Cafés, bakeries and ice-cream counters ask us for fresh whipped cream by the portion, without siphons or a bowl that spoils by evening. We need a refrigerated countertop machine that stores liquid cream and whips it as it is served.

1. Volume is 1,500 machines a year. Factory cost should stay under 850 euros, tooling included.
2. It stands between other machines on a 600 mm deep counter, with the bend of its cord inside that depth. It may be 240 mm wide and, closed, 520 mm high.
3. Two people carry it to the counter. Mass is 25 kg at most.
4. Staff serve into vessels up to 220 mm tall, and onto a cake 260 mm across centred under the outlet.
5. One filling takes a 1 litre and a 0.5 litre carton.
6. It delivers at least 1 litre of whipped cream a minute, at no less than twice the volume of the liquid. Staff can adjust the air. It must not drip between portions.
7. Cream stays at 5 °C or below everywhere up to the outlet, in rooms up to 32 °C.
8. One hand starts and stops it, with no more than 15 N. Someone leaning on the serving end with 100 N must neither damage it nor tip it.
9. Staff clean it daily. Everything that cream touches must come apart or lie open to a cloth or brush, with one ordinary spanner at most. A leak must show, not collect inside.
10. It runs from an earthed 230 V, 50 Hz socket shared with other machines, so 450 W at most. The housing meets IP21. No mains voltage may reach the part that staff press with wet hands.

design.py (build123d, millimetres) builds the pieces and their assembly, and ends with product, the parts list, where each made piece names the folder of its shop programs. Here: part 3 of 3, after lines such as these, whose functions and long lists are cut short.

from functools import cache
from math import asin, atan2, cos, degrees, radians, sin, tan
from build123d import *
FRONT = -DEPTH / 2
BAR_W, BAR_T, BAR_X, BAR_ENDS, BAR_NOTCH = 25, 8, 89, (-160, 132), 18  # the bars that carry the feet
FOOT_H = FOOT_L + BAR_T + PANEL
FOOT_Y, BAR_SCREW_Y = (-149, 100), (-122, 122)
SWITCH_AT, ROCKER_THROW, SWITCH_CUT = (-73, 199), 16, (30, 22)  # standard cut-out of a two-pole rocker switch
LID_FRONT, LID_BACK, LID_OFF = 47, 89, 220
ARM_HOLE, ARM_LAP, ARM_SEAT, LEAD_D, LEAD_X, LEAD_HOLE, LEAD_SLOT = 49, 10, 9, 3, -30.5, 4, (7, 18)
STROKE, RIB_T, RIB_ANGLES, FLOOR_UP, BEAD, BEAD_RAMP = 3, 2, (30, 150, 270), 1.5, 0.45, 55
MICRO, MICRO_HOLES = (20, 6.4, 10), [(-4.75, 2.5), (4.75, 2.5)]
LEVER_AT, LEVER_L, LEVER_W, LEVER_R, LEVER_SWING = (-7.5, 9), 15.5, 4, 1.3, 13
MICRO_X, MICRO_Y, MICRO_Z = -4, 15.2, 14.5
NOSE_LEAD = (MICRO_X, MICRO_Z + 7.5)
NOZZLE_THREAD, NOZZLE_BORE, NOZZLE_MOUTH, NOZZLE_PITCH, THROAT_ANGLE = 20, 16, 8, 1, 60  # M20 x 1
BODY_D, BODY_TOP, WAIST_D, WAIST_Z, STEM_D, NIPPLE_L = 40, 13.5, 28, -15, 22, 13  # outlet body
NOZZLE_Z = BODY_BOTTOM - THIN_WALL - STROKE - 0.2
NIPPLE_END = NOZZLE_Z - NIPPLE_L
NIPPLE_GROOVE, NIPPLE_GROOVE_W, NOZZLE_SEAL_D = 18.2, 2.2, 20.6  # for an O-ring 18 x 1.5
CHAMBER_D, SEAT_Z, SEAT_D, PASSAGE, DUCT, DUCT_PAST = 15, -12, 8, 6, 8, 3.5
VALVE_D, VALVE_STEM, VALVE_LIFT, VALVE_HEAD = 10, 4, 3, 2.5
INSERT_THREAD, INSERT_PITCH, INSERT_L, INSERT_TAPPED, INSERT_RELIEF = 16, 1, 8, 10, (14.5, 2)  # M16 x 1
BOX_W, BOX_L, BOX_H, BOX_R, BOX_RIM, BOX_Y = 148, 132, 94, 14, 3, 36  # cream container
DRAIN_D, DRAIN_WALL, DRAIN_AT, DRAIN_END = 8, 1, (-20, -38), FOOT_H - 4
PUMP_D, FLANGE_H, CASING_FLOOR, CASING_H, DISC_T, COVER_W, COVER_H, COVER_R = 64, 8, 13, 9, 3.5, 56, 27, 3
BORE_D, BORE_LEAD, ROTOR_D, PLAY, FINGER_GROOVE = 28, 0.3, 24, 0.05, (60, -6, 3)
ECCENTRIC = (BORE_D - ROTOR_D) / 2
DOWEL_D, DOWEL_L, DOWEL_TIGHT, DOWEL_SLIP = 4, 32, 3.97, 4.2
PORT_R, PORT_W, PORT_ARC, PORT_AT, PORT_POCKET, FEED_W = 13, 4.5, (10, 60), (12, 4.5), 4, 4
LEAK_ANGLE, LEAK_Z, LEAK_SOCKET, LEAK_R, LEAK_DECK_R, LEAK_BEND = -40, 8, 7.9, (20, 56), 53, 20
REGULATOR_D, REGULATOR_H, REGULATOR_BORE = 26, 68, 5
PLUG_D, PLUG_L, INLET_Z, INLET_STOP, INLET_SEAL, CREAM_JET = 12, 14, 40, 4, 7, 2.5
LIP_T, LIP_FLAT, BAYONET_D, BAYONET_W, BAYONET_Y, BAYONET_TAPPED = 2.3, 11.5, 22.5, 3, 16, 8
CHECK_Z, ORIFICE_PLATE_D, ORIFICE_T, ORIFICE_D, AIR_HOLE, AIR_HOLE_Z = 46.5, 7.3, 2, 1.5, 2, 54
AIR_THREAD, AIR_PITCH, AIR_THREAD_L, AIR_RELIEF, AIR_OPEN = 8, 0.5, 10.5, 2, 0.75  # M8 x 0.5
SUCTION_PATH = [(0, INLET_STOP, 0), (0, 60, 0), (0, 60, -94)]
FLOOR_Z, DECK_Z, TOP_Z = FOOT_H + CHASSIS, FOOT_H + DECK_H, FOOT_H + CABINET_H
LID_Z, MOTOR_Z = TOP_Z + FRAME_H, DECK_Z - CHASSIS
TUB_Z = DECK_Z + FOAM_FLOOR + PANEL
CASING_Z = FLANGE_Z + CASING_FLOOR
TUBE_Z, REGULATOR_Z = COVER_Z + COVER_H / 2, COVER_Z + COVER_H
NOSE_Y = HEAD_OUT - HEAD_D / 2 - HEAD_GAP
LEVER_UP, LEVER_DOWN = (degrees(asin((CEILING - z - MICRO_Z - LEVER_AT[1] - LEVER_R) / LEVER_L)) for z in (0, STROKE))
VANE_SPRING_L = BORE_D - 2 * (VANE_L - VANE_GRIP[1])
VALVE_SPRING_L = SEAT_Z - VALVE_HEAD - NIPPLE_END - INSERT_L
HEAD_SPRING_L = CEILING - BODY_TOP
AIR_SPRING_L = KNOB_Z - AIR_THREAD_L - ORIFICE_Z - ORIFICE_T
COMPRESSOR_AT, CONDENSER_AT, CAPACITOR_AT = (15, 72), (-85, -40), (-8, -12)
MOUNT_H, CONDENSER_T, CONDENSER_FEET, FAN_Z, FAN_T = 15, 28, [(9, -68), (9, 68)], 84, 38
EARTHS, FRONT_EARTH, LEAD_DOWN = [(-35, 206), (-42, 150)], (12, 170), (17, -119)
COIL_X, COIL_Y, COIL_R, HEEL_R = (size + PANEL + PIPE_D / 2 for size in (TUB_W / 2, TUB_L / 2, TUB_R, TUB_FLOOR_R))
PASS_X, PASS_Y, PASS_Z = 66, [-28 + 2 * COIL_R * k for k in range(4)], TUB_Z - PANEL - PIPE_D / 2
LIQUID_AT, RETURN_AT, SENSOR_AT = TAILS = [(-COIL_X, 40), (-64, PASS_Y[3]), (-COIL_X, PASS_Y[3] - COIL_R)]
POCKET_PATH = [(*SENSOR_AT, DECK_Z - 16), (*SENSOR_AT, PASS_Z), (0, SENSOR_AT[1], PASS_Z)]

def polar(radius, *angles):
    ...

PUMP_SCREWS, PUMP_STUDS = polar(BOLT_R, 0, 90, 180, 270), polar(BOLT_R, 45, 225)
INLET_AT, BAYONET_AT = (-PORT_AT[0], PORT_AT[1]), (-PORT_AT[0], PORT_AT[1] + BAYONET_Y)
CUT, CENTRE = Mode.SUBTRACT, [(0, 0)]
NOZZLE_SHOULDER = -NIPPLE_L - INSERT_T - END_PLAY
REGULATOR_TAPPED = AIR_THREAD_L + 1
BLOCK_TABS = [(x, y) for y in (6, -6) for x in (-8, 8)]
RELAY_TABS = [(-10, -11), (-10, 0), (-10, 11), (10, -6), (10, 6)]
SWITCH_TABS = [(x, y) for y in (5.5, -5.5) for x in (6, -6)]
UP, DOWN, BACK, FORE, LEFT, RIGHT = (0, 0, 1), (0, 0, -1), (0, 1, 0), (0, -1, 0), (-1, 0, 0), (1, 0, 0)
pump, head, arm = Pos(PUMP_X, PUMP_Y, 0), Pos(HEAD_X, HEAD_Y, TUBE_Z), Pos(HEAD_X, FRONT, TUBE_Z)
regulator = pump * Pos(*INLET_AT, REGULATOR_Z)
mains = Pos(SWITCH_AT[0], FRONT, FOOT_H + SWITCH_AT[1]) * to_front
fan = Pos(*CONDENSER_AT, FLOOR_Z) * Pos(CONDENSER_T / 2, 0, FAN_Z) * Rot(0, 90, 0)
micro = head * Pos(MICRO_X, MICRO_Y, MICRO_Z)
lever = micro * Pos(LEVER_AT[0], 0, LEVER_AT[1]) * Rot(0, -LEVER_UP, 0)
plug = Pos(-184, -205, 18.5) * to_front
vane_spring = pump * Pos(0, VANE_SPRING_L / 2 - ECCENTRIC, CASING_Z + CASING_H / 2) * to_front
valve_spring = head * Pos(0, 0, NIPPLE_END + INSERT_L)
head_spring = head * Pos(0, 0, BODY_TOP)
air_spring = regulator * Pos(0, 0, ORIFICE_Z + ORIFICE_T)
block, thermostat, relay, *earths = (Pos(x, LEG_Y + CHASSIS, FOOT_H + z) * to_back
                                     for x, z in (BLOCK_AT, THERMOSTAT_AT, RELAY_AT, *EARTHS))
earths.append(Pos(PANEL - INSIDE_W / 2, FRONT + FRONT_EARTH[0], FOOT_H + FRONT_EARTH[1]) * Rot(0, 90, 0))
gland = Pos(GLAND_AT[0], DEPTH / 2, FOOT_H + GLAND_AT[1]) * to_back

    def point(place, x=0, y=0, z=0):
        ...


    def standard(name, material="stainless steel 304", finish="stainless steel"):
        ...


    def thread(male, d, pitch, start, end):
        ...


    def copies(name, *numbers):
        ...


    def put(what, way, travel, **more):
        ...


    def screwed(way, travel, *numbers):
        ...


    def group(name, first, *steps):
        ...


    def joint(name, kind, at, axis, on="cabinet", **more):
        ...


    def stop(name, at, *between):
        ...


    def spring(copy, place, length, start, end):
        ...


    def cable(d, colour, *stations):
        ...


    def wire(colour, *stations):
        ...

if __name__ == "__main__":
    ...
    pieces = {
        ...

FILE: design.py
        "Washer": standard("ISO7089 M6"), "Dowel": standard(f"ISO2338 {DOWEL_D}x{DOWEL_L}"),
        "Switch screw": standard("TAPPING 2.2x13"), "Pump screw": standard("ISO4762 M4x35"),
        **{f"{name} O-ring": standard(f"ORING {size}", "rubber FKM", "black rubber") for name, size in
           dict(Pump="36x2", Flange="58x2", Tube="14.5x2", Nozzle="18x1.5", Regulator="8.5x2", Pipe="7.5x2").items()},
    }
    for name, male, d, pitch, start, end, places in (
            ("Outlet body", True, NOZZLE_THREAD, NOZZLE_PITCH, NIPPLE_END, NOZZLE_Z - NIPPLE_GROOVE_W, CENTRE),
            ("Outlet body", False, INSERT_THREAD, INSERT_PITCH, NIPPLE_END, NIPPLE_END + INSERT_TAPPED, CENTRE),
            ("Outlet insert", True, INSERT_THREAD, INSERT_PITCH, INSERT_L, INSERT_RELIEF[1], CENTRE),
            ("Star nozzle", False, NOZZLE_THREAD, NOZZLE_PITCH, -NIPPLE_GROOVE_W, -NIPPLE_L, CENTRE),
            ("Air screw", True, AIR_THREAD, AIR_PITCH, -AIR_THREAD_L, -AIR_RELIEF, CENTRE),
            ("Regulator body", False, AIR_THREAD, AIR_PITCH, REGULATOR_H, REGULATOR_H - REGULATOR_TAPPED, CENTRE),
            ("Pump cover", False, 4, 0.7, COVER_H, COVER_H - BAYONET_TAPPED, [BAYONET_AT]),
            ("Pump flange", False, 6, 1, FLANGE_H, 0, PUMP_STUDS),
            ("Foot bar", False, 6, 1, -BAR_T / 2, BAR_T / 2, [(0, y) for y in FOOT_Y])):
        pieces[name].setdefault("threads", []).extend(thread(male, d, pitch, (*p, start), (*p, end)) for p in places)

    circuit = ["Compressor", "Discharge pipe", "Condenser", "Drier", "Evaporator", "Return pipe"]
    air_shut, air_off = -360 * AIR_OPEN / AIR_PITCH, 360 * (AIR_THREAD_L - AIR_OPEN) / AIR_PITCH
    rotor_at = point(pump, z=CASING_Z + CASING_H / 2)
    inlet_pocket, outlet_pocket = (point(pump, *p, CASING_Z + CASING_H - PORT_POCKET / 2) for p in polar(BORE_D / 2, 160, 20))

    # Terminals, each with the way its wire leaves it
    cord_end = (point(gland, z=-190), FORE)
    live_in, neutral_in, live_fused, neutral_out = [(point(block, x, y, 26), BACK) for x, y in BLOCK_TABS]
    live_pole, live, neutral_pole, neutral = [(point(mains, x, y, -31), BACK) for x, y in SWITCH_TABS]
    thermostat_neutral, thermostat_in, thermostat_out = [(point(thermostat, x, y, 36), BACK) for x, y in BLOCK_TABS[1:]]
    relay_out, relay_live, relay_neutral, *control = [(point(relay, x, y, 52), BACK) for x, y in RELAY_TABS]
    motor_neutral, motor_earth = [(point(pump, -55, y, MOTOR_Z - 70), UP) for y in (-11, -17)]
    motor_live, *windings = [(point(pump, -55, y, MOTOR_Z - 105), DOWN) for y in (-4, 6, 14)]
    capacitor_tabs = [(point(Pos(*CAPACITOR_AT, FLOOR_Z), 0, y, 66), UP) for y in (-6, 6)]
    cooling_live, cooling_neutral, cooling_earth = [(point(Pos(*COMPRESSOR_AT, FLOOR_Z), x, -78, 68), FORE) for x in (40, 28, 16)]
    fan_live, fan_neutral, fan_earth = [(point(fan, -56, y, FAN_T), RIGHT) for y in (24, 30, 36)]
    main_earth, bonding, front_earth = [(point(place, 12, 0, 0.8), way) for place, way in zip(earths, (BACK, BACK, RIGHT))]
    lead_end = (point(relay, 10, -30, 50), BACK)

    product = {
        "name": "Whipped cream machine",
        "yearly": 1500,
        "pieces": pieces,
        "bodies": {
            "cabinet": ["Base-1"], "lid": ["Lid-1", "Lid core-1", "Lid liner-1"], "rocker": ["Switch rocker-1"],
            "head": ["Head cover-1", "Head floor-1"], "lever": ["Switch lever-1"], "container": ["Cream container-1"],
            "rotor": ["Motor shaft-1", "Rotor-1", "Slinger-1"],
            "regulator": ["Regulator body-1", "Regulator O-ring-1", "Pipe O-ring-1", "Air check valve-1", "Orifice plate-1",
                          "Air screw spring-1"],
            "rear vane": ["Vane-1"], "front vane": ["Vane-2"], "valve": ["Outlet valve-1"], "air screw": ["Air screw-1"],
            "suction pipe": ["Suction pipe-1"], "fan": ["Fan wheel-1"], "stopper": ["Drain stopper-1"]},
        "joins": [
            *[[nut, sheet, "press"] for sheet, nuts in {
                "Base-1": copies("Clinch nut M4", 1, 2, 3, 4, 9, 10) + copies("Clinch nut M6", 1, 2, 3, 4)
                + copies("Stud M4", 1, 2, 3) + copies("Stud M6", 1, 2, 3, 4),
                "Motor bracket-1": copies("Clinch nut M4", 5, 6, 7, 8, 11, 12, 13, 14) + copies("Stud M4", *range(4, 12)),
                "Front panel-1": copies("Clinch nut M4", 15, 16) + ["Stud M4-12"], "Arm plate-1": copies("Stud M4", 13, 14),
                "Rear panel-1": copies("Clinch nut M4", 17, 18),
                "Pump flange-1": ["Dowel-1", "Dowel-2", "Shaft seal-1"], "Pump casing-1": ["Rotor bush-1"],
                "Pump spacer-1": ["Leak pipe-1"], "Motor shaft-1": ["Slinger-1"]}.items() for nut in nuts],
            ["Evaporator-1", "Cold tub-1", "solder"], ["Sensor pocket-1", "Cold tub-1", "solder"],
            ["Drain pipe-1", "Cold tub-1", "weld"],
            *[["Insulation-1", f"{name}-1", "overmould"]
              for name in ("Cold tub", "Cold sleeve", "Drain pipe", "Evaporator", "Sensor pocket")],
            # The refrigerant joints are silver-brazed
            *[[f"{a}-1", f"{b}-1", "solder"] for a, b in zip(circuit, circuit[1:] + circuit[:1])],
            ["Lid core-1", "Lid-1", "glue"], ["Lid liner-1", "Lid core-1", "glue"], ["Arm base-1", "Arm-1", "glue"],
            ["Arm lagging-1", "Cold sleeve-1", "glue"],
            # Heat-conducting epoxy beds the sleeve's root on the tub and in the coil's turn
            ["Cold sleeve-1", "Cold tub-1", "glue"], ["Cold sleeve-1", "Evaporator-1", "glue"],
            # Sealant bonds the frame to the tub, and the insulation to the deck
            ["Rim sealant-1", "Cold tub-1", "glue"], ["Rim sealant-1", "Top frame-1", "glue"],
            ["Insulation-1", "Motor bracket-1", "glue"],
            # Thread-locking adhesive holds the pump's studs and screws
            *[[stud, "Pump flange-1", "glue"] for stud in copies("Pump stud", 1, 2)],
            *[[screw, "Pump motor-1", "glue"] for screw in copies("Pump screw", 1, 2, 3, 4)],
            ["Mains switch-1", "Front panel-1", "snap"], ["Head floor-1", "Head cover-1", "snap"],
            # For cleaning, the head pulls off, the pins lift out, nozzle, insert and dome nuts unscrew
            # and the cream path comes apart
            ["Locking pin-1", "Pump cover-1", "rests"], ["Locking pin-2", "Outlet body-1", "rests"]],
        "joints": [
            joint("lid", "slide", (0, 0, LID_Z), UP, range=[0, LID_OFF], loose=True),
            joint("rocker", "hinge", point(mains, z=-2), UP, range=[-ROCKER_THROW, 0],
                  holds_by=["Switch rocker-1", "Mains switch-1"]),
            joint("head", "slide", point(head), DOWN, range=[0, STROKE]),
            joint("lever", "hinge", point(lever), BACK, range=[0, LEVER_SWING]),
            joint("rotor", "hinge", rotor_at, UP),
            joint("rear vane", "slide", rotor_at, BACK, "rotor", range=[0, 2 * ECCENTRIC]),
            joint("front vane", "slide", rotor_at, FORE, "rotor", range=[-2 * ECCENTRIC, 0]),
            joint("valve", "slide", point(head, z=SEAT_Z), DOWN, range=[0, VALVE_LIFT], holds_by="load"),
            joint("air screw", "screw", point(regulator, z=REGULATOR_H), UP, "regulator", pitch=AIR_PITCH,
                  range=[air_shut, air_off], comes_out=True, after={"lid": LID_OFF},
                  holds_by=["Air screw spring-1", "Air screw-1"]),
            # The pipe swings up and the regulator turns aside, which frees the container. Their seats let them turn
            # all round; the ranges lie within the room that the pieces beside them leave
            joint("suction pipe", "turn-slide", point(regulator, 0, INLET_SEAL, INLET_Z), BACK, "regulator",
                  range={"turn": [-22, 260], "slide": [0, 15]}, comes_out=True, after={"lid": LID_OFF},
                  holds_by=["Pipe O-ring-1", "Suction pipe-1"]),
            # Its bayonet holds the regulator down but at a quarter turn, where it lifts off for cleaning
            joint("regulator", "hinge", point(regulator, z=-PLUG_L / 2), UP, range=[-45, 135],
                  after={"lid": LID_OFF, "suction pipe.turn": 180}, holds_by=["Regulator O-ring-1", "Pump cover-1"]),
            joint("container", "slide", (0, BOX_Y, TUB_Z), UP, range=[0, LID_OFF - 5], loose=True,
                  after={"lid": LID_OFF, "suction pipe.turn": 180, "regulator": 90}),
            joint("stopper", "slide", (*DRAIN_AT, TUB_Z), UP, range=[0, 20], loose=True, after={"lid": LID_OFF}),
            joint("fan", "hinge", point(fan, z=FAN_T / 2), RIGHT)],
        "stops": [
            stop("head", 0, "Head floor-1", "Outlet body-1"), stop("head", STROKE, "Head cover-1", "Outlet body-1"),
            stop("valve", 0, "Outlet valve-1", "Outlet body-1"), stop("valve", VALVE_LIFT, "Outlet valve-1", "Outlet insert-1"),
            stop("air screw", air_shut, "Air screw-1", "Regulator body-1"),
            stop("suction pipe.slide", 0, "Suction pipe-1", "Regulator body-1")],
        "followers": [
            {"joint": "rear vane", "between": ["Vane-1", "Pump casing-1"], "toward": 1},
            {"joint": "front vane", "between": ["Vane-2", "Pump casing-1"], "toward": 1},
            {"joint": "lever", "between": ["Switch lever-1", "Head cover-1"], "toward": -1}],
        "springs": [
            spring("Vane spring-1", vane_spring, VANE_SPRING_L, "rear vane", "front vane"),
            spring("Valve spring-1", valve_spring, VALVE_SPRING_L, "cabinet", "valve"),
            spring("Head spring-1", head_spring, HEAD_SPRING_L, "cabinet", "head"),
            spring("Air screw spring-1", air_spring, AIR_SPRING_L, "regulator", "air screw")],
        "cables": [
            cable(7, "black rubber", (point(plug), BACK), ((-190, -150, 3.5), (-0.2, 1, 0)), ((-210, -15, 3.5), BACK),
                  ((-175, 46, 3.5), (1, 0.2, 0)), ((-134, 47, 3.5), (1, 0.2, 0)), ((-112, 100, 3.5), BACK),
                  ((-70, 185, 20), (1, 0.3, 1)), (point(gland, 0, 45, 62), UP), (point(gland, z=25), FORE), cord_end),
            # Earth wires are green and yellow
            wire("brown", cord_end, live_in), wire("blue", cord_end, neutral_in), wire("green", cord_end, main_earth),
            wire("brown", live_fused, live_pole), wire("blue", neutral_out, neutral_pole),
            wire("brown", live, ((-27, -88, 172), DOWN), ((-26, -80, 125), DOWN), thermostat_in),
            wire("brown", thermostat_out, cooling_live),
            wire("blue", neutral, ((-27, -60, 176), DOWN), ((-26, -60, 135), DOWN), cooling_neutral),
            wire("brown", cooling_live, fan_live), wire("blue", cooling_neutral, fan_neutral),
            wire("green", bonding, ((-26, -100, 150), DOWN), ((-10, -70, 120), (1, 1, -1)), cooling_earth),
            wire("green", cooling_earth, fan_earth),
            wire("green", bonding, ((-26, -94, 190), UP), motor_earth), wire("green", bonding, front_earth),
            wire("brown", thermostat_in, ((0, -66, 80), DOWN), relay_live), wire("blue", cooling_neutral, relay_neutral),
            wire("blue", thermostat_neutral, ((10, -60, 70), DOWN), relay_neutral),
            wire("black", relay_out, ((-12, -68, 125), UP), motor_live), wire("blue", neutral, motor_neutral),
            *[wire("black", winding, tab) for winding, tab in zip(windings, capacitor_tabs)],
            # Only the relay's 24 V reaches the head: the switch's own cable runs beside the lagging and down behind the front
            cable(LEAD_D, "black rubber", (point(micro, 0, MICRO[1] / 2, NOSE_LEAD[1] - MICRO_Z), BACK),
                  (point(arm, MICRO_X, 4 - NOSE_Y, NOSE_LEAD[1]), BACK), (point(arm, -22, -88, 15), BACK),
                  (point(arm, LEAD_X, -16), BACK), (point(arm, LEAD_X, -1), BACK), (point(arm, LEAD_X - 2, 5.5, -10), (-0.4, 0, -1)),
                  *[((LEAD_DOWN[0], FRONT + 5.5, z), DOWN) for z in (TUBE_Z - 22, DECK_Z + 16)], ((*LEAD_DOWN, DECK_Z + 2), DOWN),
                  ((*LEAD_DOWN, FOOT_H + 95), DOWN), lead_end),
            *[wire("red", lead_end, tab) for tab in control],
            # The lead of the thermostat's probe, which ends in the pocket under the tub
            cable(2, "black rubber", (point(thermostat, -10, -18, 14), UP), ((-28, -106, 160), UP), ((-50, -60, 195), (0, 1, 0.4)),
                  ((-70, 5, 208), BACK), (POCKET_PATH[0], UP), ((*SENSOR_AT, PASS_Z - COIL_R), UP),
                  *[((x, SENSOR_AT[1], PASS_Z), RIGHT) for x in (COIL_R - COIL_X, -5)])],
        "order": [
            {"put": ["Base-1"]},
            put(copies("Clinch nut M4", 1, 2), RIGHT, 10), put(copies("Clinch nut M4", 3, 4), LEFT, 10),
            put(copies("Clinch nut M4", 9, 10), FORE, 10),
            put(copies("Clinch nut M6", 1, 2, 3, 4) + ["Stud M4-1"], UP, 30),
            put(copies("Stud M4", 2, 3) + copies("Stud M6", 1, 2, 3, 4), DOWN, 30),
            put(copies("Drain grommet", 1, 2), UP, 30),
            put("Capacitor-1", UP, 30), put("Wave washer M8-1", DOWN, 30), put("Capacitor nut-1", DOWN, 30),
            group("compressor", "Compressor-1", put(copies("Compressor mount", 1, 2, 3, 4), DOWN, 20)),
            put("@compressor", UP, 40), put(copies("Washer", 1, 2, 3, 4), UP, 170), put(copies("Nut M6", 1, 2, 3, 4), UP, 170),
            group("condenser", "Condenser-1", put(["Fan frame-1", "Fan wheel-1"], RIGHT, 20),
                  put(copies("Lock washer", 4, 5, 6, 7), RIGHT, 10), put(copies("Long screw", 1, 2, 3, 4), RIGHT, 60)),
            put("@condenser", UP, 180), put(copies("Nut M4", 2, 3), UP, 180), put("Drier-1", BACK, 110),
            put("Return pipe-1", UP, 120), put("Discharge pipe-1", UP, 50),

            group("bracket", "Motor bracket-1",
                  put(copies("Clinch nut M4", 5, 6), RIGHT, 10), put(copies("Clinch nut M4", 7, 8), LEFT, 10),
                  put(copies("Clinch nut M4", 11, 12), FORE, 10), put(copies("Clinch nut M4", 13, 14), UP, 10),
                  put(copies("Stud M4", *range(4, 12)), FORE, 20),
                  put(["Terminal block-1", "Thermostat-1", "Pump relay-1", "Earth lug-1", "Earth lug-2"], BACK, 15),
                  put(copies("Lock washer", 1, 2), BACK, 40), put(copies("Nut M4", *range(4, 12)), BACK, 60),
                  put(copies("Grommet", 1, 2, 3) + ["Lead grommet-1"], UP, 10)),
            put("@bracket", UP, 240), *screwed(DOWN, 30, 13, 14),
            group("spacer", "Pump spacer-1", put("Leak pipe-1", (*polar(1, LEAK_ANGLE)[0], 0), 20)), put("@spacer", UP, 250),
            # The cell is built and leak-tested first; the insulation is then foamed round it
            group("cell", "Cold tub-1", put("Drain pipe-1", DOWN, 10), put("Evaporator-1", DOWN, 100),
                  put("Sensor pocket-1", DOWN, 20), put("Cold sleeve-1", FORE, 20),
                  put("Insulation-1", DOWN, 340), put("Arm lagging-1", FORE, 160)),
            put("@cell", UP, 270),
            group("rear", "Rear panel-1", put(copies("Clinch nut M4", 17, 18), DOWN, 10), put("Cable gland-1", BACK, 20),
                  put("Gland nut-1", FORE, 30)),
            put("@rear", BACK, 40), *screwed(BACK, 40, 9, 10, 11, 12),
            group("panel", "Front panel-1", put(copies("Clinch nut M4", 15, 16), DOWN, 10), put("Stud M4-12", LEFT, 20),
                  put("Earth lug-3", RIGHT, 20), put("Lock washer-3", RIGHT, 20), put("Nut M4-12", RIGHT, 20),
                  put(["Mains switch-1", "Switch rocker-1"], FORE, 40)),
            group("plate", "Arm plate-1", put(copies("Stud M4", 13, 14), FORE, 20)),
            group("front", "Arm-1", put(["Dispense switch-1", "Switch lever-1"], FORE, 30),
                  put(copies("Switch screw", 1, 2), FORE, 30), put("Arm base-1", BACK, 50),
                  put("@panel", BACK, 40), put("@plate", BACK, 40), put(copies("Arm screw", 1, 2, 3, 4), BACK, 50)),
            put("@front", FORE, 180), {"put": copies("Nut M4", 13, 14), "path": [[0, 45, 0], [0, 0, -30], [100, 0, 0]]},
            put("Nut M4-1", DOWN, 30), put(copies("Foot bar", 1, 2), DOWN, 20),
            put(copies("Wave washer M6", 3, 4, 5, 6), DOWN, 30), put(copies("Bar screw", 1, 2, 3, 4), DOWN, 30),
            put(copies("Foot", 1, 2, 3, 4), DOWN, 20),
            # The motor goes in and out through the right side, and hangs on the four pump screws alone
            {"put": ["Pump motor-1", "Motor shaft-1"], "path": [[0, 0, -66], [8, 0, 0], [0, 14, 0], [130, 0, 0]]},
            put("Slinger-1", UP, 110),
            group("flange", "Pump flange-1", put("Flange O-ring-1", DOWN, 20),
                  put(copies("Dowel", 1, 2) + copies("Pump stud", 1, 2) + ["Shaft seal-1"], UP, 20)),
            put("@flange", UP, 110), put(copies("Sealing washer", 1, 2, 3, 4), UP, 100),
            put(copies("Pump screw", 1, 2, 3, 4), UP, 130),
            put("Side panel-1", LEFT, 30), *screwed(LEFT, 20, 1, 2, 5, 6),
            put("Side panel-2", RIGHT, 30), *screwed(RIGHT, 20, 3, 4, 7, 8),
            {"put": ["Rim sealant-1"], "in_place": "poured"},  # laid from a gun
            put("Top frame-1", UP, 30), put(copies("Frame sleeve", 1, 2, 3, 4), UP, 30), *screwed(UP, 30, 15, 16, 17, 18),
            group("vanes", "Vane-1", put("Vane spring-1", FORE, 20), put("Vane-2", FORE, 20)),
            group("casing", "Pump casing-1", put("Rotor bush-1", DOWN, 20), put("Rotor-1", UP, 30), put("@vanes", UP, 20)),

            group("cover", "Pump cover-1", put("Bayonet screw-1", UP, 20)),
            put("Pump O-ring-1", UP, 100), put("@casing", UP, 100),
            put("Pump O-ring-2", UP, 100), put("Port disc-1", UP, 100), put("Pump O-ring-3", UP, 100), put("@cover", UP, 100),
            put(copies("Wave washer M6", 1, 2), UP, 60), put(copies("Dome nut", 1, 2), UP, 60),
            group("tube", "Whipping tube-1", put("Tube O-ring-1", BACK, 20), put("Tube O-ring-2", FORE, 20),
                  put("Labyrinth rod-1", FORE, 220)),
            put("@tube", FORE, 220), put("Locking pin-1", UP, 80),
            group("outlet", "Outlet body-1", put("Head spring-1", UP, 30), put("Nozzle O-ring-1", DOWN, 20),
                  put("Outlet valve-1", DOWN, 30), put("Valve spring-1", DOWN, 30), put("Outlet insert-1", DOWN, 20),
                  put("Head floor-1", DOWN, 30), put("Star nozzle-1", DOWN, 30)),
            put("@outlet", FORE, 40), put("Locking pin-2", UP, 60), put("Head cover-1", UP, 80),
            put("Drain stopper-1", UP, 110), put("Cream container-1", UP, 110),
            group("regulator", "Regulator body-1", put("Regulator O-ring-1", DOWN, 20), put("Pipe O-ring-1", BACK, 20),
                  put("Air check valve-1", UP, 30), put("Orifice plate-1", UP, 30), put("Air screw spring-1", UP, 20),
                  put("Air screw-1", UP, 30)),
            put("@regulator", UP, 110, turn={"at": point(regulator), "axis": UP, "angle": 90}),
            {"put": ["Suction pipe-1"], "path": [[0, 20, 0], [0, 0, 130]]},
            group("lid", "Lid-1", put("Lid core-1", DOWN, 100), put("Lid liner-1", DOWN, 60)), put("@lid", UP, 60),
            put("Plug-1", UP, 50)],
        "show": [
            {"move": {"rocker": -ROCKER_THROW, "lid": LID_OFF}, "seconds": 1}, {"move": {"air screw": 360}, "seconds": 0.7},
            {"move": {"lid": 0}, "seconds": 1}, {"move": {"rocker": 0}, "seconds": 0.3}, {"light": True, "seconds": 0.3},
            {"move": {"head": STROKE}, "seconds": 0.4},
            {"move": {"rotor": 1440, "fan": 1440, "valve": VALVE_LIFT}, "seconds": 2, "steady": True},
            {"move": {"head": 0, "valve": 0}, "seconds": 0.4}],
        "spec": {
            "size": [None, None, 465], "volts": 230, "watts": 300, "ip": 21,
            "work": [{"drive": "head", "by": "hand", "out": "lever", "travel": LEVER_UP - LEVER_DOWN, "newtons": 15}],
            "loads": [{"on": "Head cover-1", "newtons": 100}, {"in": "Whipping tube-1", "bar": 6}, {"in": "Pump casing-1", "bar": 6},
                      {"joint": "rotor", "newton_metres": 0.8}],
            "flows": [
                {"of": "cream", "bar": 0.5, "in": point(regulator * Pos(SUCTION_PATH[-1]), z=INLET_Z + 10), "out": inlet_pocket,
                 "bore": 1.5},
                {"of": "cream", "bar": 6, "in": outlet_pocket, "out": point(head, z=NOZZLE_Z + NOZZLE_SHOULDER - 1),
                 "open": {"valve": VALVE_LIFT}, "shut": {"valve": 0}, "bore": 1.5},
                {"of": "air", "bar": 0.1, "in": point(regulator, 0, 2 - REGULATOR_D / 2, AIR_HOLE_Z),
                 "out": point(regulator, z=INLET_Z / 2),
                 "open": {"air screw": 1080}, "shut": {"air screw": air_shut}}]},
    }
